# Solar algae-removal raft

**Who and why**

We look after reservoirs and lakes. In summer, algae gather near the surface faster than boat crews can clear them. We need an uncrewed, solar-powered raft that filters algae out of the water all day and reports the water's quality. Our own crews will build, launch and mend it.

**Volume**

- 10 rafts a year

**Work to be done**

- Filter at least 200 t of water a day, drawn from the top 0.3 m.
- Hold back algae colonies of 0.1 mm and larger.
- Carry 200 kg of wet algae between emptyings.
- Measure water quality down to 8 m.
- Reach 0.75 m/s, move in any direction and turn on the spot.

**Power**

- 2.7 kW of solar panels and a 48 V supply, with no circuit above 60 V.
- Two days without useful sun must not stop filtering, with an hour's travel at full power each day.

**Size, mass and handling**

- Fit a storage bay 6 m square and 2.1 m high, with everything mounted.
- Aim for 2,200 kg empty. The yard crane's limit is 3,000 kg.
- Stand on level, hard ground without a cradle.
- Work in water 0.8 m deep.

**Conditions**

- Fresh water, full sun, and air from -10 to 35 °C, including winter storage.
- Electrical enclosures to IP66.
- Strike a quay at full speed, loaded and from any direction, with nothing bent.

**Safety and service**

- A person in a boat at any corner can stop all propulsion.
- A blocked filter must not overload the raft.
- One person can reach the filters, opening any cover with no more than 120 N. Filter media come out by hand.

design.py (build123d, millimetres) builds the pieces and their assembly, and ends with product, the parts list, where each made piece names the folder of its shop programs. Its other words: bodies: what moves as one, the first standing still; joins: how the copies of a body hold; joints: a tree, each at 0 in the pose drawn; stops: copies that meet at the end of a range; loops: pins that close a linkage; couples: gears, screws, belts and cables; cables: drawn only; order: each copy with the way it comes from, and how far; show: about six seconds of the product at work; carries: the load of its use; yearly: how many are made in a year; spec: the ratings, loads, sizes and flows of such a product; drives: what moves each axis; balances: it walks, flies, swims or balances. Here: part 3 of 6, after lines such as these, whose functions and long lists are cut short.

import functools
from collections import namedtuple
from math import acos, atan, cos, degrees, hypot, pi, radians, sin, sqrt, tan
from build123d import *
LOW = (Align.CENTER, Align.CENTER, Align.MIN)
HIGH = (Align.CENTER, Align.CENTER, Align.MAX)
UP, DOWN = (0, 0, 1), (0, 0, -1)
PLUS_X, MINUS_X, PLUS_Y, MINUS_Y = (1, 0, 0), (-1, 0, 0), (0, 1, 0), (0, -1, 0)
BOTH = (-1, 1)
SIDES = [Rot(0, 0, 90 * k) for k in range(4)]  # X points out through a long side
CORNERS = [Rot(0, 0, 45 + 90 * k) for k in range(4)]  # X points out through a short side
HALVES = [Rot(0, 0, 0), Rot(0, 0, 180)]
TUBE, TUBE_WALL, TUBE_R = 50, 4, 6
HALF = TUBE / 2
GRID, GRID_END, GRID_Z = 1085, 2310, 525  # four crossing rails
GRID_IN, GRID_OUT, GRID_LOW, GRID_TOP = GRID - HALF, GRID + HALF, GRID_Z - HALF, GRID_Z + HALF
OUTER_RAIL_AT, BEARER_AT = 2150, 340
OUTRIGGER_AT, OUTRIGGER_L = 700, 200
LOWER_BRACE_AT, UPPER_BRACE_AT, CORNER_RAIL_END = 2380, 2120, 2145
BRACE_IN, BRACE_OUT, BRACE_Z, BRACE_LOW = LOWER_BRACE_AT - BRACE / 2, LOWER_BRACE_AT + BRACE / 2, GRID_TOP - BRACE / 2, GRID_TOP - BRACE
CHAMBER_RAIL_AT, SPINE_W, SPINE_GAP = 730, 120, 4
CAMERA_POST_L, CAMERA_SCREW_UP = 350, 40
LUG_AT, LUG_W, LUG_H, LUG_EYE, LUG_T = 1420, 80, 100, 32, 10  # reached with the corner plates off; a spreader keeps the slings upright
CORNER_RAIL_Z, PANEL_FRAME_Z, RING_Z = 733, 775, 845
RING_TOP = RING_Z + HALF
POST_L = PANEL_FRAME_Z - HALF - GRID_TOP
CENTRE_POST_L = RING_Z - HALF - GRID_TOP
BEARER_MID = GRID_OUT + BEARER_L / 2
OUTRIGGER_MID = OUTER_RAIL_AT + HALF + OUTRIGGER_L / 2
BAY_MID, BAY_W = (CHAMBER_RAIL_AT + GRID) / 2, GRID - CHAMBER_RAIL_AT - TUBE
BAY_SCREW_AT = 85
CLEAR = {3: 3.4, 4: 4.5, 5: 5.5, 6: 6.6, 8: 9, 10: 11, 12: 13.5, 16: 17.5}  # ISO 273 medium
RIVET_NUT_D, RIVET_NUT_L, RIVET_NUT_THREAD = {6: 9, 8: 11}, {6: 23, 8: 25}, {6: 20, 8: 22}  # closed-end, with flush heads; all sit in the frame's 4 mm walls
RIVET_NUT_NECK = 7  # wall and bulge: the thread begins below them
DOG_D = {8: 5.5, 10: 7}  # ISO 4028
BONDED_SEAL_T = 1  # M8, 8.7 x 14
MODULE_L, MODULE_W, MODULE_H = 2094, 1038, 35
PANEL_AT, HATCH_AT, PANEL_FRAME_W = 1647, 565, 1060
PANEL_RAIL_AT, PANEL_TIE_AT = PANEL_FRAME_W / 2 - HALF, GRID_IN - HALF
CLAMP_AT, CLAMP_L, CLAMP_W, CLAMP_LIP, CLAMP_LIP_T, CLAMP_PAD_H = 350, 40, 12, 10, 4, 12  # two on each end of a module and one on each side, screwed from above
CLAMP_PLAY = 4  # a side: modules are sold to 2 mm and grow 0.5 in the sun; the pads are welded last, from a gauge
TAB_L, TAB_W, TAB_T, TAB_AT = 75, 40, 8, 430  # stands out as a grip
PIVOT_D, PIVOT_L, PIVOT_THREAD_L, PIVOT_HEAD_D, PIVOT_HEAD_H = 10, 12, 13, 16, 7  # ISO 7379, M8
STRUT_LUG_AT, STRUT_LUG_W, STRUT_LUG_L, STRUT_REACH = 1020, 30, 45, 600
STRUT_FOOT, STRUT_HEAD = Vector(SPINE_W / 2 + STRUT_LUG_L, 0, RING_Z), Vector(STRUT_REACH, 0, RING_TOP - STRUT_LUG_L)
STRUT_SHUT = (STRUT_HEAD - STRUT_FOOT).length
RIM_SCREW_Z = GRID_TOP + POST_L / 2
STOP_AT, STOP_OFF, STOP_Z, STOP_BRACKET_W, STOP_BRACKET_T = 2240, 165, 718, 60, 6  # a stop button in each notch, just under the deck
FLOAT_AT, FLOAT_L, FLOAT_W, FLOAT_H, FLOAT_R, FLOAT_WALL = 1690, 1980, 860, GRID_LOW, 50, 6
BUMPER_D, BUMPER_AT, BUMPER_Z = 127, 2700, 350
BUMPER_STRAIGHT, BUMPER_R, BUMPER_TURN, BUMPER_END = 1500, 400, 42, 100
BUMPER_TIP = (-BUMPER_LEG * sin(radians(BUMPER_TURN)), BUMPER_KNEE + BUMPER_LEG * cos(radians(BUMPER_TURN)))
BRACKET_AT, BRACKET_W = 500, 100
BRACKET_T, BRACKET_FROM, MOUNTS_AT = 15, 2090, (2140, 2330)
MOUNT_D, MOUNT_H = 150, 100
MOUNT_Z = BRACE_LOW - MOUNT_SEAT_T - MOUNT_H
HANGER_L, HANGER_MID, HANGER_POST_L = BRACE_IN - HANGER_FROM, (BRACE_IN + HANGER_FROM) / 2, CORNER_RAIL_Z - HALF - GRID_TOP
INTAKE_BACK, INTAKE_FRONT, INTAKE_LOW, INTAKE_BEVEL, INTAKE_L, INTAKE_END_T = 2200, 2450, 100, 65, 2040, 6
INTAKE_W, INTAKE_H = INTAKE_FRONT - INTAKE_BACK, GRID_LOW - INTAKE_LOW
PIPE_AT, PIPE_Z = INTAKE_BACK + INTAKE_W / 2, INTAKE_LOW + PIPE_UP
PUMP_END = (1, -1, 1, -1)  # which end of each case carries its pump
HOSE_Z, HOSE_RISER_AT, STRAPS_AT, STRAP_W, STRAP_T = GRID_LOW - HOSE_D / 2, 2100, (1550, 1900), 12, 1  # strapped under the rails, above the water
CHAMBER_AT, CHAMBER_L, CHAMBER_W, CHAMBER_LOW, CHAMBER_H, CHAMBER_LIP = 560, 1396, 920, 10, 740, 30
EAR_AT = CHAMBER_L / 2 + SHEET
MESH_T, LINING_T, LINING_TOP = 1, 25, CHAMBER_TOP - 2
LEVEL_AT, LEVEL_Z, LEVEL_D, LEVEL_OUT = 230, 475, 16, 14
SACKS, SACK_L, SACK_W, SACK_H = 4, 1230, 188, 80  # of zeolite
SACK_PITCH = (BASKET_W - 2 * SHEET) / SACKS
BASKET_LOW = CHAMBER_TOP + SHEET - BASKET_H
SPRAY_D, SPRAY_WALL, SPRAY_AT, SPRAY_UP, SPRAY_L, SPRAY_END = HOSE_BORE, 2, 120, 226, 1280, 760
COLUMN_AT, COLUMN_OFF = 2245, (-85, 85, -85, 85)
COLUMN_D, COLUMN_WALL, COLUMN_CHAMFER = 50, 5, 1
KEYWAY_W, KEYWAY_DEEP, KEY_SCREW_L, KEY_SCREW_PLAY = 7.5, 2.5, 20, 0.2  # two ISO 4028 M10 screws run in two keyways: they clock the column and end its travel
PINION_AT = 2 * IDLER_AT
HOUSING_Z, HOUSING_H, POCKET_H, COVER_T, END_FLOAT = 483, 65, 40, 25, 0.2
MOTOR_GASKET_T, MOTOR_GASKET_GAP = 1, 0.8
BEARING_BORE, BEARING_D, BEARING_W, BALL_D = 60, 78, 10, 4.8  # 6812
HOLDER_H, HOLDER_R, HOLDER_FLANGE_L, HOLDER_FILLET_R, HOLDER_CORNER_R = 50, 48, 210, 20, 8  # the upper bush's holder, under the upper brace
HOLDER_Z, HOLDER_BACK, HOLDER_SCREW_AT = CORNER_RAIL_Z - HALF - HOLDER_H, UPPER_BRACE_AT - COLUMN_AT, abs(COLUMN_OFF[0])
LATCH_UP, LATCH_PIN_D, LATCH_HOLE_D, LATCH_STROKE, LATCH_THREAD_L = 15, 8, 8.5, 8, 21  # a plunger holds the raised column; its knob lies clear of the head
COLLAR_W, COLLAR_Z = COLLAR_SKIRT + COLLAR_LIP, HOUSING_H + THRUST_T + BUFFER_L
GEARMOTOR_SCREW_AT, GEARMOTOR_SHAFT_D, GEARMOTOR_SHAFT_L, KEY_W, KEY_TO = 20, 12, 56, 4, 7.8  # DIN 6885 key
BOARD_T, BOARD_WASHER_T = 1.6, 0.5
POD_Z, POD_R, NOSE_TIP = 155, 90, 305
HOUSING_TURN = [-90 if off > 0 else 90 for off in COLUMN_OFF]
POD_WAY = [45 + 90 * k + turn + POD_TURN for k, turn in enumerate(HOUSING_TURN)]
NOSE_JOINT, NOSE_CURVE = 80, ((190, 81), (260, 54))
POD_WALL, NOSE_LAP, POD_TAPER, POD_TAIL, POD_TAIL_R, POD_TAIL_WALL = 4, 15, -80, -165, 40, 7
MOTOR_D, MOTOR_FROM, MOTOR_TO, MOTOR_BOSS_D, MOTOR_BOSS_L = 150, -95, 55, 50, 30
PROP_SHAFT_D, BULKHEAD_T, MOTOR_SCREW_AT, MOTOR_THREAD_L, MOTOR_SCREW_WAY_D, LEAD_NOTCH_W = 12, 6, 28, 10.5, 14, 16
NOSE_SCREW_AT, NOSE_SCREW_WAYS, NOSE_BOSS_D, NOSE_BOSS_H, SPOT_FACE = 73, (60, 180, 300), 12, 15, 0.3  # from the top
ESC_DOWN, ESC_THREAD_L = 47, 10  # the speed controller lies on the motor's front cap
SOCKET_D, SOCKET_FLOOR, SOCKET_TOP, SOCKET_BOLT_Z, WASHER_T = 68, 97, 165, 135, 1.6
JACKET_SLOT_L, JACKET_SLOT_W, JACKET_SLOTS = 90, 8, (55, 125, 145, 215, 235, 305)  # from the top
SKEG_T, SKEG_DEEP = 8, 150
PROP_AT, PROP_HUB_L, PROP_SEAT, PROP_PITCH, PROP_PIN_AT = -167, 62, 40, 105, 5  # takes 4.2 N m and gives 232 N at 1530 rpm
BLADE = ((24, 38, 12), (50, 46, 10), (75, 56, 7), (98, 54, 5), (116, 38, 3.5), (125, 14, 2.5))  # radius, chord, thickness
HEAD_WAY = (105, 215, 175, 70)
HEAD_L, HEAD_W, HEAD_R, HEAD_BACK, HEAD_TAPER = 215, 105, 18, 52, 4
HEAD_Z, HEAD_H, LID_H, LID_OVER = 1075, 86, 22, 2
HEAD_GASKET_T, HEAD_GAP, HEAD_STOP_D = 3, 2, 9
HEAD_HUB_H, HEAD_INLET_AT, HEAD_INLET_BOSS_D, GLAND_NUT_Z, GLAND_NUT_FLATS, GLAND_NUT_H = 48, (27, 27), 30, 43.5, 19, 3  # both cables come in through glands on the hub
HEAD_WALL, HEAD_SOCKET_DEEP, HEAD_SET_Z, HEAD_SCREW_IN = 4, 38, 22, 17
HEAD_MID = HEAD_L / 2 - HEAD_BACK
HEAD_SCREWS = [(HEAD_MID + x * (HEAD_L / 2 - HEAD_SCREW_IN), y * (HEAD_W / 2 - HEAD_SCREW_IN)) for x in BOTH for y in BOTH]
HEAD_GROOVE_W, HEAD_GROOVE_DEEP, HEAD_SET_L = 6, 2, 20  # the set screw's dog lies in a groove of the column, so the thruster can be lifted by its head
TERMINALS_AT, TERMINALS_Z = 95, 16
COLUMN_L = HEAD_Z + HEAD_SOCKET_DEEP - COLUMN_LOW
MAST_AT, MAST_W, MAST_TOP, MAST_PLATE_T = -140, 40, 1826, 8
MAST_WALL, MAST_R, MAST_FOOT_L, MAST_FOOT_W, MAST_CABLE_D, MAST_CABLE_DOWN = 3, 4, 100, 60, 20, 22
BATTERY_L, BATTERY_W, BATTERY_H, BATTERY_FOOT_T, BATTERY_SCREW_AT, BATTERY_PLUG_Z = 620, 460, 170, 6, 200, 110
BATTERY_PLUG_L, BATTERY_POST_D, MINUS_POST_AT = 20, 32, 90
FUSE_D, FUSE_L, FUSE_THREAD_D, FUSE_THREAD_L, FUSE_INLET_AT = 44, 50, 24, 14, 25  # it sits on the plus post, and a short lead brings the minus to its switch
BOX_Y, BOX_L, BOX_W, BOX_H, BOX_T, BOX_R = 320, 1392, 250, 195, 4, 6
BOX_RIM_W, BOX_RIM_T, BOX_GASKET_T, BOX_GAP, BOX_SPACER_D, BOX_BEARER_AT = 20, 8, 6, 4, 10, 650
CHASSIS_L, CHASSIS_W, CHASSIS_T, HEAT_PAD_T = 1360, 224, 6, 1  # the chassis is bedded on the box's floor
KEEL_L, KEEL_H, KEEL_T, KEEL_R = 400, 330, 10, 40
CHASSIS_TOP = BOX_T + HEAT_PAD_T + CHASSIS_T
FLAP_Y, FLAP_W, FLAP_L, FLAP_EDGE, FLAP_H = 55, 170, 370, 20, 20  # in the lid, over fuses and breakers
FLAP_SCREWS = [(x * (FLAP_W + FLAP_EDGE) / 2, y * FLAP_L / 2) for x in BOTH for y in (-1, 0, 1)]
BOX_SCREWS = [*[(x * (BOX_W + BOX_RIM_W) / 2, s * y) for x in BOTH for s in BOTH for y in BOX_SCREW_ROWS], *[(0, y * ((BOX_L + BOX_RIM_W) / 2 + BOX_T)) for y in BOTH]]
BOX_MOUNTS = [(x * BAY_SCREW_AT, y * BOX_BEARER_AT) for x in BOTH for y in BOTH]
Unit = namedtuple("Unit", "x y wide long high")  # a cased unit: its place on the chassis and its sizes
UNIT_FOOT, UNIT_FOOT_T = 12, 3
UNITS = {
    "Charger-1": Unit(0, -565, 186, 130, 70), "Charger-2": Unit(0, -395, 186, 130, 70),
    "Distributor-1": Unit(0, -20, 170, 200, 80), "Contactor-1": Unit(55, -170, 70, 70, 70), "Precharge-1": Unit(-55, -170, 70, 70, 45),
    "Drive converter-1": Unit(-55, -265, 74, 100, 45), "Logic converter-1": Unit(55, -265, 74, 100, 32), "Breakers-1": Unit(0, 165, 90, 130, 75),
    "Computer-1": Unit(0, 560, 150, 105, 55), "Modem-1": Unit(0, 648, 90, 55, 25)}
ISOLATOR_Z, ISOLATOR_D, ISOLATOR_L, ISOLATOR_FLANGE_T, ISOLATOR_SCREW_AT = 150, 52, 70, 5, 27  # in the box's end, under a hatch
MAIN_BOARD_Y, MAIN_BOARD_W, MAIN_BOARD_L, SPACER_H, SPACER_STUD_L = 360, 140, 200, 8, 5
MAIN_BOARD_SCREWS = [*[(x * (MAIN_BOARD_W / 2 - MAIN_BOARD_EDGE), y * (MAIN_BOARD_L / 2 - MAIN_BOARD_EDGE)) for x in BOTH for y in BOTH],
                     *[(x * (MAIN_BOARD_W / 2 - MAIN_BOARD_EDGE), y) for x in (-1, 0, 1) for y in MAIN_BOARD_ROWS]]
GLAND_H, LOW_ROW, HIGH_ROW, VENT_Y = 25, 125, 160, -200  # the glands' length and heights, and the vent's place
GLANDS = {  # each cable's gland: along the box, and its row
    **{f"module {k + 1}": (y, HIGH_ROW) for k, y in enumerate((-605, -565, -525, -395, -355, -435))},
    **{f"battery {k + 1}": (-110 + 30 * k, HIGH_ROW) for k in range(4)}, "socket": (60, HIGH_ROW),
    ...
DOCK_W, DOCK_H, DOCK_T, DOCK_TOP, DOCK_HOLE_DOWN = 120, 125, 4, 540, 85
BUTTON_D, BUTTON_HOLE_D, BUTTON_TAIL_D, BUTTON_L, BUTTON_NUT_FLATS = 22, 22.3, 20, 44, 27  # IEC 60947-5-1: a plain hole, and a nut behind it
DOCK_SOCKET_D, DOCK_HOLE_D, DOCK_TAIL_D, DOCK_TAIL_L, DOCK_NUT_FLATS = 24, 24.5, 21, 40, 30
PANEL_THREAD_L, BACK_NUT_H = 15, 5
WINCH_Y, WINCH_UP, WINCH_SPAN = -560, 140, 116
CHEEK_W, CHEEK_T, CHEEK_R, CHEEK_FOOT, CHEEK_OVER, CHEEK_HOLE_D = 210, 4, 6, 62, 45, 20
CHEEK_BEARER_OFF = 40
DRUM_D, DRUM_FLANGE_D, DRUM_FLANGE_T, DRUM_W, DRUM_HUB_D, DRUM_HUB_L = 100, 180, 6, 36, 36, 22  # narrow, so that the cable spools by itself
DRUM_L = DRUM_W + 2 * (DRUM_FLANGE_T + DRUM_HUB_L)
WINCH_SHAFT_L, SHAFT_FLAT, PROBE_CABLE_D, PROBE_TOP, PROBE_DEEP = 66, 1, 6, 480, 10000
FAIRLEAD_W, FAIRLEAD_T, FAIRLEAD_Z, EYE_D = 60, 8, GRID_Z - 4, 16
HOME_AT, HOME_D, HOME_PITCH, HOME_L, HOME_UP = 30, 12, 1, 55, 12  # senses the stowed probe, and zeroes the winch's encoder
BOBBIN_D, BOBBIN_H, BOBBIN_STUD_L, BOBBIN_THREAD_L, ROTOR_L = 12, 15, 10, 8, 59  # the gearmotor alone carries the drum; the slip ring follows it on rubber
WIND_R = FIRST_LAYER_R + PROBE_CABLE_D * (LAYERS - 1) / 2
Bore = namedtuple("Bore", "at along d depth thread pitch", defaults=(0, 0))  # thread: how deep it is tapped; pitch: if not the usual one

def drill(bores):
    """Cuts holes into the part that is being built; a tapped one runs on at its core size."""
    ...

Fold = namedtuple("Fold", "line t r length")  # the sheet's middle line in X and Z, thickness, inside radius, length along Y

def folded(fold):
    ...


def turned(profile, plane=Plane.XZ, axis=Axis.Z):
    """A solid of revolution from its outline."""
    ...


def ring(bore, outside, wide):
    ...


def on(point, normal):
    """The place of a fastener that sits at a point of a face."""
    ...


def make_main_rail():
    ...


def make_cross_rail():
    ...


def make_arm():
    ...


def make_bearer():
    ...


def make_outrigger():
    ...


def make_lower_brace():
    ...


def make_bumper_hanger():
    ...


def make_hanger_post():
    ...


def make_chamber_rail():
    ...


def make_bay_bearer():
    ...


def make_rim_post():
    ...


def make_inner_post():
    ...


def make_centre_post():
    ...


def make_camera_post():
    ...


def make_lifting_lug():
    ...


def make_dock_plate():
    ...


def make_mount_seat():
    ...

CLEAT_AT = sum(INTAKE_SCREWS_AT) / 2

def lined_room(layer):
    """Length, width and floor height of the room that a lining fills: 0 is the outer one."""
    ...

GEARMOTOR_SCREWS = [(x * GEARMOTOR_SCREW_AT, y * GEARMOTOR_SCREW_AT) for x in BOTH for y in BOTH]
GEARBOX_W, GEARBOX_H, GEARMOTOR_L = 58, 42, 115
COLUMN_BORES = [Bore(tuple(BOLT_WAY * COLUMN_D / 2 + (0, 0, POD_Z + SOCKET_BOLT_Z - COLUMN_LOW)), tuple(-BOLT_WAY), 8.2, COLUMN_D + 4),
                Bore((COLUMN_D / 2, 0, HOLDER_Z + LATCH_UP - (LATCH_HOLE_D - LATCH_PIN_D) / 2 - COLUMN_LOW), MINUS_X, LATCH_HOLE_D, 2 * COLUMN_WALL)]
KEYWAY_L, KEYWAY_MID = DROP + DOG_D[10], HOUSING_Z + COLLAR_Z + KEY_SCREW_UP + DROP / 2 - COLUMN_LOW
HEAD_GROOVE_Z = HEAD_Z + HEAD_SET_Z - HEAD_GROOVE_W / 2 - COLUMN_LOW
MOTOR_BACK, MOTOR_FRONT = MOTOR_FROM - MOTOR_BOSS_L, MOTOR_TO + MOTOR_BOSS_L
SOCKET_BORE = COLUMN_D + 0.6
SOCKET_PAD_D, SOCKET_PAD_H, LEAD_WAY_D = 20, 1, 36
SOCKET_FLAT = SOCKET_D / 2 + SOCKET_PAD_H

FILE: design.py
MOTOR_SCREWS = [(y * MOTOR_SCREW_AT, z * MOTOR_SCREW_AT) for y in BOTH for z in BOTH]
NOSE_SCREWS = [Rot(angle, 0, 0) * Pos(NOSE_SCREW_AT, 0, POD_R - SPOT_FACE) for angle in NOSE_SCREW_WAYS]
MOTOR_LEAD_AT = -11  # inside the column, clear of the cross bolt
ESC = Unit(0, -ESC_DOWN, 60, 40, 28)


def make_column():
    """X runs as the steering box's: the keyways lie at the pod's sides, where they weaken it least."""
    with BuildPart() as part:
        add(ring(COLUMN_D - 2 * COLUMN_WALL, COLUMN_D, COLUMN_L))
        chamfer(part.edges().filter_by(GeomType.CIRCLE).group_by(SortBy.RADIUS)[-1], COLUMN_CHAMFER)
        with Locations((0, 0, HEAD_GROOVE_Z)):
            add(ring(COLUMN_D - 2 * HEAD_GROOVE_DEEP, COLUMN_D + 2, HEAD_GROOVE_W), mode=Mode.SUBTRACT)
        with BuildSketch(*[Plane((s * COLUMN_D / 2, 0, KEYWAY_MID), x_dir=UP, z_dir=(-s, 0, 0)) for s in BOTH]):
            SlotOverall(KEYWAY_L, KEYWAY_W)
        extrude(amount=KEYWAY_DEEP, mode=Mode.SUBTRACT)
        drill(COLUMN_BORES)
    return part.part


def lengthwise(profile):
    return turned(profile, Plane.XY, Axis.X)


TAIL_ARC_R = ((POD_TAPER - POD_TAIL) ** 2 + (POD_R - POD_TAIL_R) ** 2) / (2 * (POD_R - POD_TAIL_R))
LAP_R = POD_R - POD_WALL / 2


def pod_body(wall, tail):
    r, end = POD_R - wall, POD_R - TAIL_ARC_R + sqrt((TAIL_ARC_R - wall) ** 2 - (tail - POD_TAPER) ** 2)
    with BuildPart() as part:
        with BuildSketch():
            with BuildLine():
                Polyline((tail, end), (tail, 0), (NOSE_JOINT, 0), (NOSE_JOINT, r), (POD_TAPER, r))
                TangentArc((POD_TAPER, r), (tail, end), tangent=MINUS_X)
            make_face()
        revolve(axis=Axis.X)
    return part.part


def make_pod():
    back, rest = MOTOR_FROM - BULKHEAD_T, MOTOR_TO - 2 * POD_WALL
    with BuildPart() as part:
        add(pod_body(0, POD_TAIL))
        Cylinder(SOCKET_D / 2, SOCKET_TOP, align=LOW)
        with Locations((0, 0, SOCKET_BOLT_Z)):  # flat pads for the cross bolt's washers
            Cylinder(SOCKET_PAD_D / 2, SOCKET_D + 2 * SOCKET_PAD_H, rotation=(90, 0, 0))
        with BuildSketch(Plane.XZ) as skeg:
            Polygon((-20, -70), (-135, -55), (-150, -SKEG_DEEP), (-105, -SKEG_DEEP), align=None)
            fillet(skeg.vertices().group_by(Axis.Y)[0], 8)
        extrude(amount=SKEG_T / 2, both=True)
        add(pod_body(POD_WALL, POD_TAIL + POD_TAIL_WALL), mode=Mode.SUBTRACT)
        # the motor is centred in a bulkhead and screwed to it; a ring, notched for the lead and for the water, steadies its front
        add(lengthwise([(back, MOTOR_BOSS_D / 2 + 0.2), (back, LAP_R - 3), (MOTOR_FROM, LAP_R - 1), (MOTOR_FROM, MOTOR_BOSS_D / 2 + 0.2)]))
        add(lengthwise([(rest, MOTOR_D / 2 + 0.3), (rest, LAP_R), (rest + POD_WALL, LAP_R), (rest + POD_WALL, MOTOR_D / 2 + 1.3), (rest + POD_WALL - 1, MOTOR_D / 2 + 0.3)]))
        with Locations((rest + POD_WALL / 2, 0, 0)):
            Box(2 * POD_WALL, LEAD_NOTCH_W, 2 * (POD_R - POD_WALL - 1), mode=Mode.SUBTRACT)
        with BuildSketch(*[Plane((Rot(angle, 0, 0) * Pos((POD_TAPER + MOTOR_TO) / 2, 0, POD_R))) for angle in JACKET_SLOTS]):
            SlotOverall(JACKET_SLOT_L, JACKET_SLOT_W)
        extrude(amount=-2 * POD_WALL, mode=Mode.SUBTRACT)
        with Locations(*NOSE_SCREWS):
            Cylinder(4.5, 2, align=LOW, mode=Mode.SUBTRACT)
            Cylinder(CLEAR[4] / 2, POD_WALL, align=HIGH, mode=Mode.SUBTRACT)
        drill([Bore((NOSE_JOINT, 0, 0), MINUS_X, 2 * LAP_R, NOSE_LAP), Bore((POD_TAIL, 0, 0), PLUS_X, PROP_SHAFT_D + 4, 2 * POD_TAIL_WALL),
               *[Bore((back, y, z), PLUS_X, CLEAR[6], BULKHEAD_T) for y, z in MOTOR_SCREWS], *[Bore((back, y, z), MINUS_X, MOTOR_SCREW_WAY_D, back - POD_TAIL) for y, z in MOTOR_SCREWS],
               Bore((0, 0, SOCKET_TOP), DOWN, SOCKET_BORE, SOCKET_TOP - SOCKET_FLOOR), Bore((0, 0, SOCKET_FLOOR), DOWN, LEAD_WAY_D, SOCKET_FLOOR / 2),
               Bore((0, SOCKET_FLAT, SOCKET_BOLT_Z), MINUS_Y, 8.4, 2 * SOCKET_FLAT)])
    return part.part


def nose_body(wall):
    r, tip = POD_R - wall, NOSE_TIP - 1.4 * wall
    with BuildPart() as part:
        with BuildSketch():
            with BuildLine():
                Polyline((tip, 0), (NOSE_JOINT, 0), (NOSE_JOINT, r))
                Spline((NOSE_JOINT, r), *[(x - wall * (x - NOSE_JOINT) / NOSE_TIP, y - wall * 0.95) for x, y in NOSE_CURVE], (tip, 0), tangents=[PLUS_X, MINUS_Y], tangent_scalars=[1, 0.7])
            make_face()
        revolve(axis=Axis.X)
    return part.part


def make_nose():
    lap = LAP_R - 0.2
    with BuildPart() as part:
        add(nose_body(0))
        add(nose_body(POD_WALL), mode=Mode.SUBTRACT)
        add(lengthwise([(NOSE_JOINT - NOSE_LAP + 1, lap - POD_WALL), (NOSE_JOINT - NOSE_LAP + 1, lap - 1), (NOSE_JOINT - NOSE_LAP + 2, lap), (NOSE_JOINT + 6, lap), (NOSE_JOINT + 6, lap - POD_WALL)]))
        with Locations(*[screw * Pos(0, 0, -POD_WALL) for screw in NOSE_SCREWS]):
            Cylinder(NOSE_BOSS_D / 2, NOSE_BOSS_H - POD_WALL, align=HIGH)
        with Locations(*NOSE_SCREWS):
            Cylinder(3.3 / 2, NOSE_BOSS_H, align=HIGH, mode=Mode.SUBTRACT)
    return part.part


def make_motor():
    """Its lead leaves the middle of the front cap."""
    r, boss, shaft = MOTOR_D / 2, MOTOR_BOSS_D / 2, PROP_SHAFT_D / 2 + 0.03
    with BuildPart() as part:
        add(lengthwise([(MOTOR_FRONT, 0), (MOTOR_FRONT, boss - 8), (MOTOR_TO + 12, boss), (MOTOR_TO, boss), (MOTOR_TO, r), (MOTOR_FROM, r), (MOTOR_FROM, boss), (MOTOR_BACK + 1, boss), (MOTOR_BACK, boss - 1),
                        (MOTOR_BACK, shaft), (MOTOR_FROM + 12, shaft), (MOTOR_FROM + 12, 48), (MOTOR_TO - 12, 48), (MOTOR_TO - 12, shaft), (MOTOR_FRONT - 6, shaft), (MOTOR_FRONT - 6, 0)]))
        drill([*[Bore((MOTOR_FROM, y, z), PLUS_X, 6, MOTOR_THREAD_L) for y, z in MOTOR_SCREWS], *[Bore((MOTOR_TO, y, ESC.y), MINUS_X, 4, ESC_THREAD_L) for y in unit_feet(ESC)]])
    return part.part


PROP_NUT_AT = PROP_AT - PROP_SEAT
SHAFT_END = PROP_NUT_AT - 17


def make_armature():
    r = PROP_SHAFT_D / 2
    with BuildPart() as part:
        add(lengthwise([(MOTOR_FRONT - 7, 0), (MOTOR_FRONT - 7, r), (MOTOR_TO - 12.5, r), (MOTOR_TO - 12.5, 47), (MOTOR_FROM + 12.5, 47), (MOTOR_FROM + 12.5, r),
                        (PROP_NUT_AT + 4, r), (PROP_NUT_AT + 3, 5), (SHAFT_END, 5), (SHAFT_END, 0)]))
        drill([Bore((PROP_AT - PROP_PIN_AT, r, 0), MINUS_Y, 4, PROP_SHAFT_D)])
    return part.part


def make_propeller():
    """X runs forward from the hub's front face."""
    with BuildPart() as blade:
        for r, chord, thick in BLADE:
            with BuildSketch(Plane((-PROP_HUB_L / 2 + 6, 0, r))):
                Ellipse(thick / 2, chord / 2, rotation=-degrees(atan(PROP_PITCH / (2 * pi * max(r, 40)))))
        loft()
    with BuildPart() as part:
        add(lengthwise([(0, 0), (0, POD_TAIL_R - 1), (-20, POD_TAIL_R - 3), (-42, 30), (-PROP_HUB_L, 20), (-PROP_HUB_L, 0)]))
        with Locations(Rot(0, 0, 0), Rot(180, 0, 0)):
            add(blade.part)
        drill([Bore((0, 0, 0), MINUS_X, PROP_SHAFT_D + 0.3, PROP_HUB_L), Bore((-PROP_SEAT, 0, 0), MINUS_X, 30, PROP_HUB_L)])
        Box(PROP_PIN_AT + 2, 41, 4.2, align=(Align.MAX, Align.CENTER, Align.CENTER), mode=Mode.SUBTRACT)  # takes the drive pin
    return part.part


def make_grommet():
    r, bore = MAST_CABLE_D / 2, 6.5
    return turned([(bore, -8), (r, -8), (r, 0), (r + 3, 0), (r + 3, 3), (r - 1, 8), (bore, 8)])


HEAD_SET_BORE = Bore((-HEAD_BACK, 0, HEAD_SET_Z), PLUS_X, 8.4, HEAD_BACK)
HEAD_GLANDS = ((0, 0), HEAD_INLET_AT)
HEAD_NUT_AT, HEAD_NUT_H, HEAD_NUT_FLATS = -39, 6.8, 13
HEAD_SCREW_SEAT, HEAD_PILLAR_R = HEAD_H - 6, 14
TERMINALS = Unit(TERMINALS_AT, 0, 70, 34, 22)


def head_section(inset):
    with BuildSketch() as section:
        with Locations((HEAD_MID, 0)):
            RectangleRounded(HEAD_L - 2 * inset, HEAD_W - 2 * inset, HEAD_R - inset)
    return section.sketch


def make_head():
    with BuildPart() as outside:
        loft([head_section(HEAD_TAPER).face(), Pos(0, 0, HEAD_H) * head_section(0).face()], ruled=True)
        fillet(outside.edges().group_by(Axis.Z)[0], 4)
    with BuildPart() as part:
        add(outside.part)
        loft([Pos(0, 0, HEAD_WALL) * head_section(HEAD_TAPER + HEAD_WALL).face(), Pos(0, 0, HEAD_H) * head_section(HEAD_WALL).face()], ruled=True, mode=Mode.SUBTRACT)
        with BuildSketch(Plane.XY.offset(2)):  # hub for the column, with a boss for its set screw
            Circle(COLUMN_D / 2 + 8)
            Rectangle(HEAD_BACK, 24, align=(Align.MAX, Align.CENTER))
            with Locations(HEAD_INLET_AT):
                Circle(HEAD_INLET_BOSS_D / 2)
        extrude(amount=HEAD_HUB_H - 2)
        with Locations(*[(x, y, 2) for x, y in HEAD_SCREWS]):
            Cylinder(HEAD_PILLAR_R, HEAD_H - 2, align=LOW)
        add(outside.part, mode=Mode.INTERSECT)
        with Locations(*[(TERMINALS_AT + x, 0, 2) for x in unit_feet(TERMINALS)]):
            Cylinder(5.5, TERMINALS_Z - 2, align=LOW)
        with Locations(*[(x, y, HEAD_H) for x, y in HEAD_SCREWS]):  # stops that set the gasket's squeeze
            Cylinder(HEAD_STOP_D / 2, HEAD_GAP, align=LOW)
        with Locations((HEAD_NUT_AT, 0, 0)):  # slot for the set screw's nut, open below and outside the sealed room
            Box(HEAD_NUT_H + 0.4, HEAD_NUT_FLATS + 0.4, HEAD_SET_Z + 7.7, align=(Align.MIN, Align.CENTER, Align.MIN), mode=Mode.SUBTRACT)
        with BuildSketch():  # pockets for the glands' nuts
            with Locations(*HEAD_GLANDS):
                RegularPolygon(GLAND_NUT_FLATS / 2 + 0.3, 6, major_radius=False)
        extrude(amount=GLAND_NUT_Z, mode=Mode.SUBTRACT)
        drill([Bore((0, 0, 0), UP, SOCKET_BORE - 0.2, HEAD_SOCKET_DEEP), *[Bore((x, y, 0), UP, 16.5, HEAD_HUB_H) for x, y in HEAD_GLANDS], HEAD_SET_BORE,
               *[Bore((x, y, 0), UP, 10, HEAD_SCREW_SEAT) for x, y in HEAD_SCREWS], *[Bore((x, y, 0), UP, 4.6, HEAD_H + HEAD_GAP) for x, y in HEAD_SCREWS],
               *[Bore((TERMINALS_AT + x, 0, TERMINALS_Z), DOWN, 3.3, 12) for x in unit_feet(TERMINALS)]])
    return part.part


def head_joint_face():
    with BuildSketch() as face:
        add(head_section(0))
        add(head_section(HEAD_WALL), mode=Mode.SUBTRACT)
        with Locations(*HEAD_SCREWS):
            Circle(HEAD_PILLAR_R)
    return face.sketch


def make_head_lid():
    with BuildPart() as part:
        extrude(head_section(-LID_OVER), amount=LID_H)
        fillet(part.edges().group_by(Axis.Z)[-1], 8)
        extrude(head_section(0) - head_joint_face(), amount=LID_H - HEAD_WALL - 1, dir=UP, mode=Mode.SUBTRACT)
        drill([Bore((x, y, 0), UP, 3.3, 15) for x, y in HEAD_SCREWS])
    return part.part


def make_head_gasket():
    with BuildPart() as part:
        with BuildSketch():
            add(head_joint_face())
            with Locations(*HEAD_SCREWS):
                Circle(HEAD_STOP_D / 2 + 0.2, mode=Mode.SUBTRACT)
        extrude(amount=HEAD_GASKET_T)
    return part.part


# ---------------------------------------------------------------- probe winch

CHEEK = Fold([(-CHEEK_T / 2, WINCH_UP + CHEEK_OVER), (-CHEEK_T / 2, CHEEK_T / 2), (-CHEEK_FOOT, CHEEK_T / 2)], CHEEK_T, CHEEK_R, CHEEK_W)
DRUM_SET_BORES = [Bore((DRUM_HUB_D / 2, 0, z), MINUS_X, 6, DRUM_HUB_D / 2 + 2, DRUM_HUB_D / 2 - 3) for z in (DRUM_HUB_L / 2, DRUM_L - DRUM_HUB_L / 2)]
DRUM_LEAD_Z = (DRUM_L + DRUM_W) / 2 - 4
DRUM_LEAD_BORE = Bore((-DRUM_D / 2, 0, DRUM_LEAD_Z), PLUS_X, 7, DRUM_D / 2)


def make_winch_cheek():
    with BuildPart() as part:
        add(folded(CHEEK))
        drill([Bore((0, 0, WINCH_UP), MINUS_X, CHEEK_HOLE_D, CHEEK_T), *[Bore((0, y, WINCH_UP + z), MINUS_X, CLEAR[5], CHEEK_T) for y, z in GEARMOTOR_SCREWS],
               *[Bore((-CHEEK_BEARER_OFF, s * BAY_SCREW_AT, 0), UP, CLEAR[8], CHEEK_T) for s in BOTH]])
    return part.part

def make_winch_drum():
    steps = [(DRUM_HUB_D / 2, 0), (DRUM_HUB_D / 2, DRUM_HUB_L), (DRUM_FLANGE_D / 2, DRUM_HUB_L), (DRUM_FLANGE_D / 2, DRUM_HUB_L + DRUM_FLANGE_T), (DRUM_D / 2, DRUM_HUB_L + DRUM_FLANGE_T)]
    with BuildPart() as part:
        add(turned([(0, 0), *steps, *[(r, DRUM_L - z) for r, z in steps[::-1]], (0, DRUM_L)]))
        drill([Bore((0, 0, 0), UP, GEARMOTOR_SHAFT_D, DRUM_L), *DRUM_SET_BORES, DRUM_LEAD_BORE])
    return part.part


def flatted_shaft(inside, length, bore=0):
    """A winch shaft with a flat for its set screw, on +X."""
    r = GEARMOTOR_SHAFT_D / 2 - 0.01
    with BuildPart() as part:
        add(turned([(bore / 2, inside), (r, inside), (r, -length), (bore / 2, -length)]))
        with Locations((GEARMOTOR_SHAFT_D / 2 - SHAFT_FLAT, 0, -length)):
            Box(2, 12, length - 12, align=(Align.MIN, Align.CENTER, Align.MIN), mode=Mode.SUBTRACT)
    return part.part


def make_winch_shaft():
    return flatted_shaft(30, WINCH_SHAFT_L)


SLIP_RING_L = 60


def make_slip_ring():
    with BuildPart() as part:
        with BuildSketch():
            RectangleRounded(GEARBOX_W, GEARBOX_W, 6)
        extrude(amount=14)
        Cylinder(20, SLIP_RING_L, align=LOW)
        drill([Bore((0, 0, 0), UP, GEARMOTOR_SHAFT_D + 0.05, 50), *[Bore((x, y, 0), UP, 5, 12) for x, y in GEARMOTOR_SCREWS]])
    return part.part


def make_slip_ring_rotor():
    return flatted_shaft(50, ROTOR_L, 7)


def make_slip_ring_mount():
    r, top = BOBBIN_D / 2, BOBBIN_H + BOBBIN_STUD_L
    return turned([(0, BOBBIN_THREAD_L), (2.5, BOBBIN_THREAD_L), (2.5, 0), (r, 0), (r, BOBBIN_H), (2.5, BOBBIN_H), (2.5, top), (0, top)])


EYE_BORE = Bore((0, 0, FAIRLEAD_T), DOWN, EYE_D, FAIRLEAD_T + 12, FAIRLEAD_T + 4)
HOME_BORE = EYE_BORE._replace(at=(0, HOME_AT, FAIRLEAD_T), d=HOME_D, pitch=HOME_PITCH)


def make_fairlead():
    with BuildPart() as part:
        with BuildSketch():
            Rectangle(FAIRLEAD_W, WINCH_SPAN + 2 * CHEEK_BEARER_OFF - TUBE)
        extrude(amount=FAIRLEAD_T)
        drill([EYE_BORE, HOME_BORE])
    return part.part


def make_fairlead_eye():
    r, low = EYE_D / 2, -FAIRLEAD_T - 2
    return turned([(7, low), (r, low), (r, 0), (11, 0), (11, 3), (8, 3), (5, 0), (5, -FAIRLEAD_T)])


def make_home_sensor():
    """Its nut bears on z = 0."""
    with BuildPart() as part:
        with BuildSketch():
            RegularPolygon(8.5, 6, major_radius=False)
        extrude(amount=4)
        with Locations((0, 0, HOME_UP)):
            Cylinder(HOME_D / 2, HOME_L, align=HIGH)
    return part.part


def make_probe():
    """Hangs from its cable at the origin; the sensors stand in a slotted guard."""
    with BuildPart() as part:
        add(turned([(0, 0), (8, 0), (12, -35), (35, -50), (35, -380), (31, -380), (31, -270), (0, -270)]))
        with Locations((0, 0, -330)), PolarLocations(33, 6):
            Box(12, 18, 70, mode=Mode.SUBTRACT)
        with Locations((0, 0, -270)), PolarLocations(17, 5):
            Cylinder(7, 75, align=HIGH)
    return part.part


# ---------------------------------------------------------------- supply and controls

BATTERY_SCREWS = [(x * BATTERY_SCREW_AT, y * BEARER_AT) for x in BOTH for y in BOTH]
BATTERY_OUTLET = Bore((-BATTERY_W / 2 - BATTERY_PLUG_L, 0, BATTERY_PLUG_Z), PLUS_X, FUSE_THREAD_D, FUSE_THREAD_L + 3)


def make_battery():
    with BuildPart() as part:
        Box(BATTERY_W, BATTERY_L, BATTERY_H, align=LOW)
        fillet(part.edges().filter_by(Axis.Z), 15)
        chamfer(part.edges().group_by(Axis.Z)[-1], 5)
        with BuildSketch():
            RectangleRounded(BATTERY_W, 2 * (BEARER_AT + 20), 10)
            with Locations(*BATTERY_SCREWS):
                Circle(CLEAR[8] / 2, mode=Mode.SUBTRACT)
        extrude(amount=BATTERY_FOOT_T)
        with Locations(*[Plane((-BATTERY_W / 2, y, BATTERY_PLUG_Z), z_dir=MINUS_X) for y in (0, MINUS_POST_AT)]):
            Cylinder(BATTERY_POST_D / 2, BATTERY_PLUG_L, align=LOW)
        drill([BATTERY_OUTLET])
    return part.part


def make_battery_fuse():
    r, stud = FUSE_D / 2, FUSE_THREAD_D / 2
    return turned([(0, -FUSE_THREAD_L), (stud, -FUSE_THREAD_L), (stud, 0), (r, 0), (r, FUSE_L - 14), (10, FUSE_L - 10), (10, FUSE_L), (0, FUSE_L)])


def unit_feet(unit):
    return [s * (unit.wide + UNIT_FOOT) / 2 for s in BOTH]


def cased_unit(unit, fins=0):
    """A bought unit with a foot on each side, and cooling fins if it has any."""
    with BuildPart() as part:
        Box(unit.wide, unit.long, unit.high, align=LOW)
        fillet(part.edges().filter_by(Axis.Z), 4)
        if fins:
            with Locations((0, 0, unit.high / 2)), GridLocations(unit.wide / (fins + 1), unit.long, fins, 2):
                Box(5, 16, unit.high, mode=Mode.SUBTRACT)
        with BuildSketch():
            RectangleRounded(unit.wide + 2 * UNIT_FOOT, 30, 3)
            with Locations(*[(x, 0) for x in unit_feet(unit)]):
                Circle(CLEAR[4] / 2, mode=Mode.SUBTRACT)
        extrude(amount=UNIT_FOOT_T)
    return part.part


def make_speed_controller():
    return cased_unit(ESC, 4)


def make_terminal_block():
    return cased_unit(TERMINALS)


def make_charger():
    return cased_unit(UNITS["Charger-1"], 10)


def make_distributor():
    return cased_unit(UNITS["Distributor-1"])


ISOLATOR_SCREWS = [(x * ISOLATOR_SCREW_AT, y * ISOLATOR_SCREW_AT) for x in BOTH for y in BOTH]


def make_isolator():
    """Its flange lies on z = 0, the knob above and the contacts below."""
    with BuildPart() as part:
        with BuildSketch():
            RectangleRounded(70, 70, 8)
            with Locations(*ISOLATOR_SCREWS):
                Circle(CLEAR[4] / 2, mode=Mode.SUBTRACT)
        extrude(amount=ISOLATOR_FLANGE_T)
        Cylinder(ISOLATOR_D / 2, ISOLATOR_L, align=HIGH)
        Cylinder(22, 11, align=LOW)
        Box(10, 44, GLAND_H, align=LOW)
    return part.part


def make_contactor():
    return cased_unit(UNITS["Contactor-1"])


def make_precharge():
    return cased_unit(UNITS["Precharge-1"])


def make_drive_converter():
    return cased_unit(UNITS["Drive converter-1"], 6)


def make_logic_converter():
    return cased_unit(UNITS["Logic converter-1"], 6)


def make_breakers():
    unit = UNITS["Breakers-1"]
    with BuildPart() as part:
        add(cased_unit(unit))
        with Locations((0, 0, unit.high)), GridLocations(0, 30, 1, 4):
            Box(10, 12, 9, align=LOW)
    return part.part


def make_computer():
    return cased_unit(UNITS["Computer-1"], 9)


def make_modem():
    return cased_unit(UNITS["Modem-1"])


BOX = Fold([(-(BOX_W - BOX_T) / 2, BOX_H), (-(BOX_W - BOX_T) / 2, BOX_T / 2), ((BOX_W - BOX_T) / 2, BOX_T / 2), ((BOX_W - BOX_T) / 2, BOX_H)], BOX_T, BOX_R, BOX_L)
BOX_GLAND_BORES = [Bore((-BOX_W / 2, y, z), PLUS_X, 16, BOX_T + 12, BOX_T + 4) for y, z in GLANDS.values()]
BOX_VENT_BORE = BOX_GLAND_BORES[0]._replace(at=(-BOX_W / 2, VENT_Y, HIGH_ROW))
BOX_WALL_BORES = [*BOX_GLAND_BORES, BOX_VENT_BORE]
ISOLATOR_BORES = [Bore((x, ISOLATOR_Z + y, BOX_T), DOWN, 4, BOX_T + 5, BOX_T + 2) for x, y in ISOLATOR_SCREWS]
BOX_RIM_BORES = [Bore((x, y, BOX_RIM_T), DOWN, 6, BOX_RIM_T + 6, BOX_RIM_T + 3) for x, y in BOX_SCREWS]
UNIT_SCREWS = [(unit.x + x, unit.y) for unit in UNITS.values() for x in unit_feet(unit)]
SPACERS = [(x, MAIN_BOARD_Y + y) for x, y in MAIN_BOARD_SCREWS]
CHASSIS_BORES = [Bore((x, y, CHASSIS_T), DOWN, d, CHASSIS_T + 5, CHASSIS_T + 2) for d, spots in ((4, UNIT_SCREWS), (3, SPACERS)) for x, y in spots]


def make_control_box():
    with BuildPart() as part:
        add(folded(BOX))
        drill([*BOX_WALL_BORES, *[Bore((x, y, 0), UP, CLEAR[8], BOX_T) for x, y in BOX_MOUNTS]])
    return part.part


def make_box_end():
    with BuildPart() as part:
        with BuildSketch() as outline:
            Rectangle(BOX_W, BOX_H, align=(Align.CENTER, Align.MIN))
            fillet(outline.vertices().group_by(Axis.Y)[0], BOX_R + BOX_T)
        extrude(amount=BOX_T)
    return part.part


def make_isolator_end():
    with BuildPart() as part:
        add(make_box_end())
        drill([Bore((0, ISOLATOR_Z, 0), UP, ISOLATOR_D + 1, BOX_T), *ISOLATOR_BORES])
    return part.part


def make_box_vent():
    return turned([(5, -8), (8, -8), (8, 0), (10, 0), (10, 7), (8, 9), (0, 9), (0, 4), (5, 4)])


def box_flange(thick, opening, holes):
    with BuildPart() as part:
        with BuildSketch():
            RectangleRounded(BOX_W + 2 * BOX_RIM_W, BOX_L + 2 * (BOX_T + BOX_RIM_W), 10)
            if opening:
                RectangleRounded(BOX_W - 2 * BOX_T - 4, BOX_L - 4, 4, mode=Mode.SUBTRACT)
        extrude(amount=thick)
        drill(holes)
    return part.part


LID_HOLES = [Bore((x, y, 0), UP, CLEAR[6], BOX_T) for x, y in BOX_SCREWS]


def make_box_rim():
    return box_flange(BOX_RIM_T, True, BOX_RIM_BORES)


def make_box_gasket():
    return box_flange(BOX_GASKET_T, True, [Bore((x, y, 0), UP, BOX_SPACER_D + 0.4, BOX_GASKET_T) for x, y in BOX_SCREWS])


def make_box_lid():
    with BuildPart() as part:
        add(box_flange(BOX_T, False, LID_HOLES))
        with BuildSketch():
            with Locations((0, FLAP_Y)):
                RectangleRounded(FLAP_W, FLAP_L, 10)
                with Locations(*FLAP_SCREWS):
                    Circle(CLEAR[5] / 2)
        extrude(amount=BOX_T, mode=Mode.SUBTRACT)
    return part.part


def make_fuse_window():
    # its frame, its clear flap and their seals are drawn as one, shut
    with BuildPart() as part:
        with BuildSketch():
            RectangleRounded(FLAP_W + 2 * FLAP_EDGE, FLAP_L + 2 * FLAP_EDGE, 12)
        extrude(amount=FLAP_H)
        chamfer(part.edges().group_by(Axis.Z)[-1], 4)
        with BuildSketch():
            RectangleRounded(FLAP_W, FLAP_L, 10)
        extrude(amount=FLAP_H - 3, mode=Mode.SUBTRACT)
        drill([Bore((x, y, 0), UP, 5, 11) for x, y in FLAP_SCREWS])
    return part.part


def chassis_outline():
    with BuildSketch() as outline:
        RectangleRounded(CHASSIS_W, CHASSIS_L, 6)
        with Locations(*BOX_MOUNTS):
            Circle(CLEAR[8] / 2, mode=Mode.SUBTRACT)
    return outline.sketch


def make_chassis_plate():
    with BuildPart() as part:
        extrude(chassis_outline(), amount=CHASSIS_T, dir=UP)
        drill(CHASSIS_BORES)
    return part.part


def make_heat_pad():
    with BuildPart() as part:
        extrude(chassis_outline(), amount=HEAT_PAD_T, dir=UP)
    return part.part


def make_cooling_keel():
    """Hangs from its upper edge, at y = 0."""
    with BuildPart() as part:
        with BuildSketch() as outline:
            Rectangle(KEEL_L, KEEL_H, align=(Align.CENTER, Align.MAX))
            fillet(outline.vertices().group_by(Axis.Y)[0], KEEL_R)
        extrude(amount=KEEL_T)
    return part.part


def make_controller_board():
    with BuildPart() as part:
        with BuildSketch():
            Rectangle(MAIN_BOARD_W, MAIN_BOARD_L)
            with Locations(*MAIN_BOARD_SCREWS):
                Circle(1.6, mode=Mode.SUBTRACT)
        extrude(amount=BOARD_T)
    return part.part


def make_spacer():
    with BuildPart() as part:
        with BuildSketch():
            RegularPolygon(2.75, 6, major_radius=False)
        extrude(amount=SPACER_H)
        Cylinder(1.5, SPACER_STUD_L, align=HIGH)
        drill([Bore((0, 0, SPACER_H), DOWN, 3, 6)])
    return part.part


def panel_stem(d, tail, length):
    """The outline of a panel part below its flange: a thread, and a tail that passes its nut."""
    return [(0, -length), (tail / 2, -length), (tail / 2, -PANEL_THREAD_L), (d / 2, -PANEL_THREAD_L), (d / 2, 0)]


def make_stop_button():
    return turned([*panel_stem(BUTTON_D, BUTTON_TAIL_D, BUTTON_L), (15, 0), (15, 12), (8, 12), (8, 20), (20, 20), (20, 28), (12, 33), (0, 34)])


def make_charging_socket():
    with BuildPart() as part:
        add(turned([*panel_stem(DOCK_SOCKET_D, DOCK_TAIL_D, DOCK_TAIL_L), (26, 0), (26, 22), (22, 22), (16, 6), (0, 6)]))
        with Locations((0, 0, 6)), GridLocations(14, 0, 2, 1):
            Cylinder(3, 10, align=LOW)
    return part.part


# ---------------------------------------------------------------- standard parts

def cap_screw(d, length):
    """ISO 4762."""
    head, key = {3: (5.5, 2.5), 4: (7, 3), 5: (8.5, 4), 6: (10, 5), 8: (13, 6), 10: (16, 8), 16: (24, 14)}[d]
    with BuildPart() as part:
        Cylinder(head / 2, d, align=LOW)
        Cylinder(d / 2, length, align=HIGH)
        with BuildSketch(Plane.XY.offset(d)):
            RegularPolygon(key / 2, 6, major_radius=False)
        extrude(amount=-0.55 * d, mode=Mode.SUBTRACT)
    return part.part


def make_pivot_screw():
    """ISO 7379; its shoulder bears on z = 0."""
    with BuildPart() as part:
        add(turned([(0, -PIVOT_THREAD_L), (4, -PIVOT_THREAD_L), (4, 0), (PIVOT_D / 2, 0), (PIVOT_D / 2, PIVOT_L), (PIVOT_HEAD_D / 2, PIVOT_L),
                    (PIVOT_HEAD_D / 2, PIVOT_L + PIVOT_HEAD_H), (0, PIVOT_L + PIVOT_HEAD_H)]))
        with BuildSketch(Plane.XY.offset(PIVOT_L + PIVOT_HEAD_H)):
            RegularPolygon(2.5, 6, major_radius=False)
        extrude(amount=-4, mode=Mode.SUBTRACT)
    return part.part


def sunk_screw(length):
    """ISO 10642 M6."""
    return turned([(0, 0), (6.72, 0), (3, -3.72), (3, -length), (0, -length)])


def tapping_screw(length):
    """4.2 mm, with a pan head."""
    return turned([(0, 3.4), (2.6, 3.4), (4, 2), (4, 0), (2.1, 0), (2.1, 3.4 - length), (0.4, -length), (0, -length)])


def set_screw(d, length):
    """ISO 4026."""
    return turned([(0, 0), (d / 2, 0), (d / 2, 0.6 - length), (d / 2 - 0.6, -length), (0, -length)])


def dog_screw(d, length):
    """ISO 4028, with a long dog point."""
    dog, shoulder = DOG_D[d] / 2, d / 2 - length
    return turned([(0, 0), (d / 2, 0), (d / 2, shoulder), (dog, shoulder), (dog, -length), (0, -length)])


def button_screw(length):
    """ISO 7380 M6."""
    with BuildPart() as part:
        add(turned([(0, 3.3), (2.1, 3.3), (4.2, 1.9), (5.25, 0.5), (5.25, 0), (3, 0), (3, -length), (0, -length)]))
        with BuildSketch(Plane.XY.offset(3.3)):
            RegularPolygon(2, 6, major_radius=False)
        extrude(amount=-2, mode=Mode.SUBTRACT)
    return part.part


def nut(d, flats, high):
    with BuildPart() as part:
        with BuildSketch():
            RegularPolygon(flats / 2, 6, major_radius=False)
            Circle(d / 2, mode=Mode.SUBTRACT)
        extrude(amount=high)
    return part.part


def rod(d, length):
    return turned([(0, 0), (d / 2, 0), (d / 2, length), (0, length)])


def rivet_nut(d):
    # its bulge behind the wall is left off
    r, long, deep = RIVET_NUT_D[d] / 2, RIVET_NUT_L[d], RIVET_NUT_THREAD[d]
    return turned([(CLEAR[d] / 2, 0), (r, 0), (r, -long), (0, -long), (0, -deep), (d / 2, -deep), (d / 2, -RIVET_NUT_NECK), (CLEAR[d] / 2, -RIVET_NUT_NECK)])


def make_dome_nut():
    """DIN 1587 M8."""
    with BuildPart() as part:
        with BuildSketch():
            RegularPolygon(6.5, 6, major_radius=False)
        extrude(amount=6.4)
        Cylinder(6.15, 9.85, align=LOW)
        with Locations((0, 0, 9.85)):
            Sphere(6.15)
        drill([Bore((0, 0, 0), UP, 8, 9.6)])
    return part.part


def make_bonded_seal():
    return ring(8.7, 14, BONDED_SEAL_T)


def make_gland():
    return turned([(5.1, -8), (8, -8), (8, 0), (10.6, 0), (10.6, 19), (7.6, GLAND_H), (5.1, GLAND_H)])


# ---------------------------------------------------------------- where the pieces go

ACROSS, UPRIGHT, STANDING = Rot(0, 0, 90), Rot(0, -90, 0), Rot(90, 0, 0)
FOUR = range(4)


def facing(origin, x_dir, z_dir):
    return Location(Plane(origin, x_dir=x_dir, z_dir=z_dir))


def copies(piece, *places):
    """The piece at each place of the first list, then of the next within it, and so on."""
    spots = [Location()]
    for level in places:
        spots = [outer * inner for outer in spots for inner in level]
    return [spot * piece for spot in spots]


RIM_POSTS_AT = (-PANEL_TIE_AT, -BEARER_AT, BEARER_AT, PANEL_TIE_AT)
HATCHES, ENDS = SIDES[1::2], (1, -1)
PANELS = [side * Pos(PANEL_AT, 0, PANEL_FRAME_Z) for side in SIDES] + [hatch * Pos(HATCH_AT, 0, RING_TOP + HALF) for hatch in HATCHES]
MODULES = [panel * Pos(0, 0, HALF) for panel in PANELS]
CLAMPS = [*[half * Pos(s * CLAMP_AT, (MODULE_L + CLAMP_W) / 2 + CLAMP_PLAY, CLAMP_PAD_H) for half in HALVES for s in BOTH],
          *[half * Rot(0, 0, -90) * Pos(0, (MODULE_W + CLAMP_W) / 2 + CLAMP_PLAY, CLAMP_PAD_H) for half in HALVES]]
TABS = [facing((TAB_AT, end * GRID_IN, -HALF), (0, end, 0), UP) for end in ENDS]
STRUT_AT, STRUT_WAY = STRUT_LUG_AT + TAB_T + PIVOT_L / 2, (STRUT_HEAD - STRUT_FOOT).normalized()
STRUT_FEET = [facing(STRUT_FOOT + (0, end * STRUT_AT, 0), STRUT_WAY, STRUT_WAY.cross(Vector(PLUS_Y))) for end in ENDS]
STRUT_HEADS = [foot * Pos(STRUT_SHUT, 0, 0) * Rot(0, 0, 180) for foot in STRUT_FEET]
BUTTONS = [corner * Pos(STOP_AT, STOP_OFF if off < 0 else -STOP_OFF, STOP_Z) for corner, off in zip(CORNERS, COLUMN_OFF)]
FLOATS = [side * Pos(FLOAT_AT, 0, 0) for side in SIDES]
BATTERIES = [side * Pos(FLOAT_AT, 0, GRID_TOP) for side in SIDES]
BUMPERS = [corner * Pos(BUMPER_AT, 0, BUMPER_Z) for corner in CORNERS]
CAP_WAYS = [(-sin(radians(BUMPER_TURN)), s * cos(radians(BUMPER_TURN)), 0) for s in BOTH]
CAPS = [facing((BUMPER_TIP[0], s * BUMPER_TIP[1], 0), Vector(UP).cross(Vector(way)), way) for s, way in zip(BOTH, CAP_WAYS)]
HANGERS = [corner * Pos(HANGER_MID, s * BRACKET_AT, BRACE_Z) * Rot(180 * (s < 0), 0, 0) for corner in CORNERS for s in BOTH]
MOUNT_SPOTS = [(x, s * BRACKET_AT) for s in BOTH for x in MOUNTS_AT]
DOCK = CORNERS[1] * facing((BRACE_OUT, 0, DOCK_TOP), PLUS_Y, PLUS_X)
OUTRIGGERS = [side * Pos(OUTRIGGER_MID, s * OUTRIGGER_AT, GRID_Z) * Rot(180 * (s < 0), 0, 0) for side in SIDES for s in BOTH]
CLEATS = [Pos(CLEAT_AT, s * (OUTRIGGER_AT + HALF), INTAKE_H) * Rot(0, 0, 180 * (s < 0)) for s in BOTH]
INTAKES = [side * Pos(INTAKE_BACK, 0, INTAKE_LOW) for side in SIDES]
PUMPS = [side * facing((PIPE_AT, end * (INTAKE_L / 2 + INTAKE_END_T), PIPE_Z), MINUS_X, (0, end, 0)) for side, end in zip(SIDES, PUMP_END)]
CHAMBERS = [half * Pos(0, CHAMBER_AT, 0) * Rot(0, 0, -90) for half in HALVES]
BASKETS = [chamber * Pos(0, 0, BASKET_LOW) for chamber in CHAMBERS]
SPRAY_BARS = [facing((s * SPRAY_AT, -SPRAY_L / 2, SPRAY_UP), DOWN, PLUS_Y) for s in ENDS]
LEVELS = [facing((-EAR_AT, s * (CHAMBER_AT - LEVEL_AT), LEVEL_Z), UP, MINUS_X) for s in ENDS]
STRAPS = [*[facing((at, GRID, GRID_Z), PLUS_Y, PLUS_X) for at in STRAPS_AT], *[facing((GRID, at, GRID_Z), PLUS_X, MINUS_Y) for at in STRAPS_AT]]
EARS = [half * Pos(0, EAR_AT, GRID_TOP) for half in HALVES]
HOUSINGS = [corner * Pos(COLUMN_AT, off, HOUSING_Z) * Rot(0, 0, turn) for corner, off, turn in zip(CORNERS, COLUMN_OFF, HOUSING_TURN)]
HOLDERS = [corner * Pos(COLUMN_AT, off, HOLDER_Z) for corner, off in zip(CORNERS, COLUMN_OFF)]
LATCHES = [housing * facing((HOLDER_R, 0, HOLDER_Z + LATCH_UP - HOUSING_Z), PLUS_Y, PLUS_X) for housing in HOUSINGS]
COLUMNS = [Pos(housing.position.X, housing.position.Y, 0) for housing in HOUSINGS]
PODS = [column * Pos(0, 0, POD_Z) * Rot(0, 0, way) for column, way in zip(COLUMNS, POD_WAY)]
COLLARS = [housing * Pos(0, 0, COLLAR_Z) for housing in HOUSINGS]
ESC_PLACE = facing((MOTOR_TO, 0, ESC.y), PLUS_Y, PLUS_X)
HEADS = [column * Pos(0, 0, HEAD_Z) * Rot(0, 0, way) for column, way in zip(COLUMNS, HEAD_WAY)]
STEER_BEARINGS = [Pos(0, 0, POCKET_H), Pos(0, 0, -BEARING_W)]
MAST_FOOT, MAST_HEAD = Pos(MAST_AT, 0, RING_TOP), Pos(MAST_AT, 0, MAST_TOP)
CAMERA_Z = GRID_LOW - CAMERA_POST_L + CAMERA_SCREW_UP

CONTROLS = Pos(-BAY_MID, BOX_Y, GRID_TOP)
WINCH_Z = GRID_TOP + WINCH_UP
CHEEKS = [Pos(BAY_MID, WINCH_Y, GRID_TOP) * Rot(0, 0, turn) * Pos(-WINCH_SPAN / 2, 0, 0) for turn in (90, -90)]
WINCH_ENDS = [cheek * facing((-CHEEK_T, 0, WINCH_UP), UP, MINUS_X) for cheek in CHEEKS]
SLIP_RING_AT = WINCH_ENDS[1] * Pos(0, 0, BOBBIN_H)
DRUM = facing((BAY_MID, WINCH_Y - DRUM_L / 2, WINCH_Z), UP, PLUS_Y)
CORD_AT = (BAY_MID + WIND_R, WINCH_Y, FAIRLEAD_Z)
SPINE_TABS = [half * Pos(GRID, 0, RING_TOP) for half in HALVES]
BEARERS = [side * Pos(BEARER_MID, s * BEARER_AT, GRID_Z) for side in SIDES for s in BOTH]
CHAMBER_RAILS = [half * Pos(CHAMBER_RAIL_AT, 0, GRID_Z) * ACROSS for half in HALVES]
RING_ENDS = [half * Pos(GRID, 0, RING_Z) * ACROSS for half in HALVES]
INBOARD = [-1 if off > 0 else 1 for off in COLUMN_OFF]  # the side of each steering box that faces its corner's middle
CLIPS = [corner * Pos(UPPER_BRACE_AT, 2 * side * HOLDER_SCREW_AT, CORNER_RAIL_Z - HALF) * Rot(0, 0, 90 + 90 * side) for corner, side in zip(CORNERS, INBOARD)]
STEER_MOTOR = Pos(PINION_AT, 0, HOUSING_H + MOTOR_GASKET_GAP)
SACKS_AT = [(k - (SACKS - 1) / 2) * SACK_PITCH for k in range(SACKS)]
BAY_BEARERS = [*[Pos(-BAY_MID, BOX_Y + s * BOX_BEARER_AT, GRID_Z) for s in BOTH], *[Pos(BAY_MID, WINCH_Y + s * (WINCH_SPAN / 2 + CHEEK_BEARER_OFF), GRID_Z) for s in BOTH]]


def end_at(end, length, thick):
    """A wall that closes one end of a trough."""
    return Pos(0, end * length / 2 + thick * (end > 0), 0) * STANDING


def pivots(at, apart):
    """Where a shoulder screw enters each of a hatch's two plates."""
    return [on(at + (0, end * (apart + TAB_T), 0), (0, end, 0)) for end in ENDS]


def mats(layer, where):
    long, wide, floor = lined_room(layer)
    middle = (floor + LINING_T + LINING_TOP) / 2
    return {"floor": [Pos(0, 0, floor) * ACROSS], "side": [facing((s * wide / 2, 0, middle), PLUS_Y, (-s, 0, 0)) for s in BOTH],
            "end": [facing((0, s * long / 2, middle), (s, 0, 0), (0, -s, 0)) for s in BOTH]}[where]


def unit_at(name):
    return CONTROLS * Pos(UNITS[name].x, UNITS[name].y, CHASSIS_TOP)


def at_height(spots, z, normal=UP):
    return [on((x, y, z), normal) for x, y in spots]


def mouths(bores, out=0):
    return [on(Vector(bore.at) - Vector(bore.along) * out, -Vector(bore.along)) for bore in bores]


def nut_places(tube):
    return mouths([bore for bore in tube.bores if bore.d == RIVET_NUT_D[8]])


if __name__ == "__main__":
    assembly = Compound(children=[
        *copies(make_main_rail(), HALVES, [Pos(0, GRID, GRID_Z)]),  # Main rail
        *copies(make_cross_rail(), [*[half * Pos(GRID, 0, GRID_Z) for half in HALVES], *[side * Pos(OUTER_RAIL_AT, 0, GRID_Z) for side in SIDES]], [ACROSS]),  # Cross rail
        *copies(make_arm(), SIDES[1::2], [Pos((GRID_OUT + GRID_END) / 2, s * GRID, GRID_Z) for s in BOTH]),  # Arm
        *copies(make_bearer(), BEARERS),  # Bearer
        *copies(make_outrigger(), OUTRIGGERS),  # Outrigger
        *copies(make_lower_brace(), CORNERS, [Pos(LOWER_BRACE_AT, 0, BRACE_Z) * ACROSS]),  # Lower brace
        *copies(make_bumper_hanger(), HANGERS),  # Bumper hanger
        *copies(make_hanger_post(), CORNERS, [Pos(UPPER_BRACE_AT, s * BRACKET_AT, GRID_TOP + HANGER_POST_L / 2) * UPRIGHT for s in BOTH]),  # Hanger post
        *copies(make_mount_seat(), CORNERS, at_height(MOUNT_SPOTS, MOUNT_Z + MOUNT_H)),  # Mount seat
        *copies(make_chamber_rail(), CHAMBER_RAILS),  # Chamber rail
        *copies(make_bay_bearer(), BAY_BEARERS),  # Bay bearer
        Pos(GRID, 0, GRID_LOW - CAMERA_POST_L / 2) * UPRIGHT * make_camera_post(),  # Camera post-1
        *copies(make_lifting_lug(), HALVES, [facing((s * LUG_AT, GRID_OUT + LUG_T, GRID_LOW + TUBE_R + 6), PLUS_X, MINUS_Y) for s in BOTH]),  # Lifting lug
        DOCK * make_dock_plate(),  # Dock plate-1
        *copies(make_rim_post(), SIDES, [Pos(OUTER_RAIL_AT, y, RIM_SCREW_Z) * UPRIGHT for y in RIM_POSTS_AT]),  # Rim post
        *copies(make_inner_post(), SIDES, [Pos(PANEL_AT - PANEL_RAIL_AT, s * BEARER_AT, GRID_TOP + POST_L / 2) * UPRIGHT for s in BOTH]),  # Inner post
        *copies(make_centre_post(), SIDES, [Pos(GRID, GRID, GRID_TOP + CENTRE_POST_L / 2) * UPRIGHT]),  # Centre post
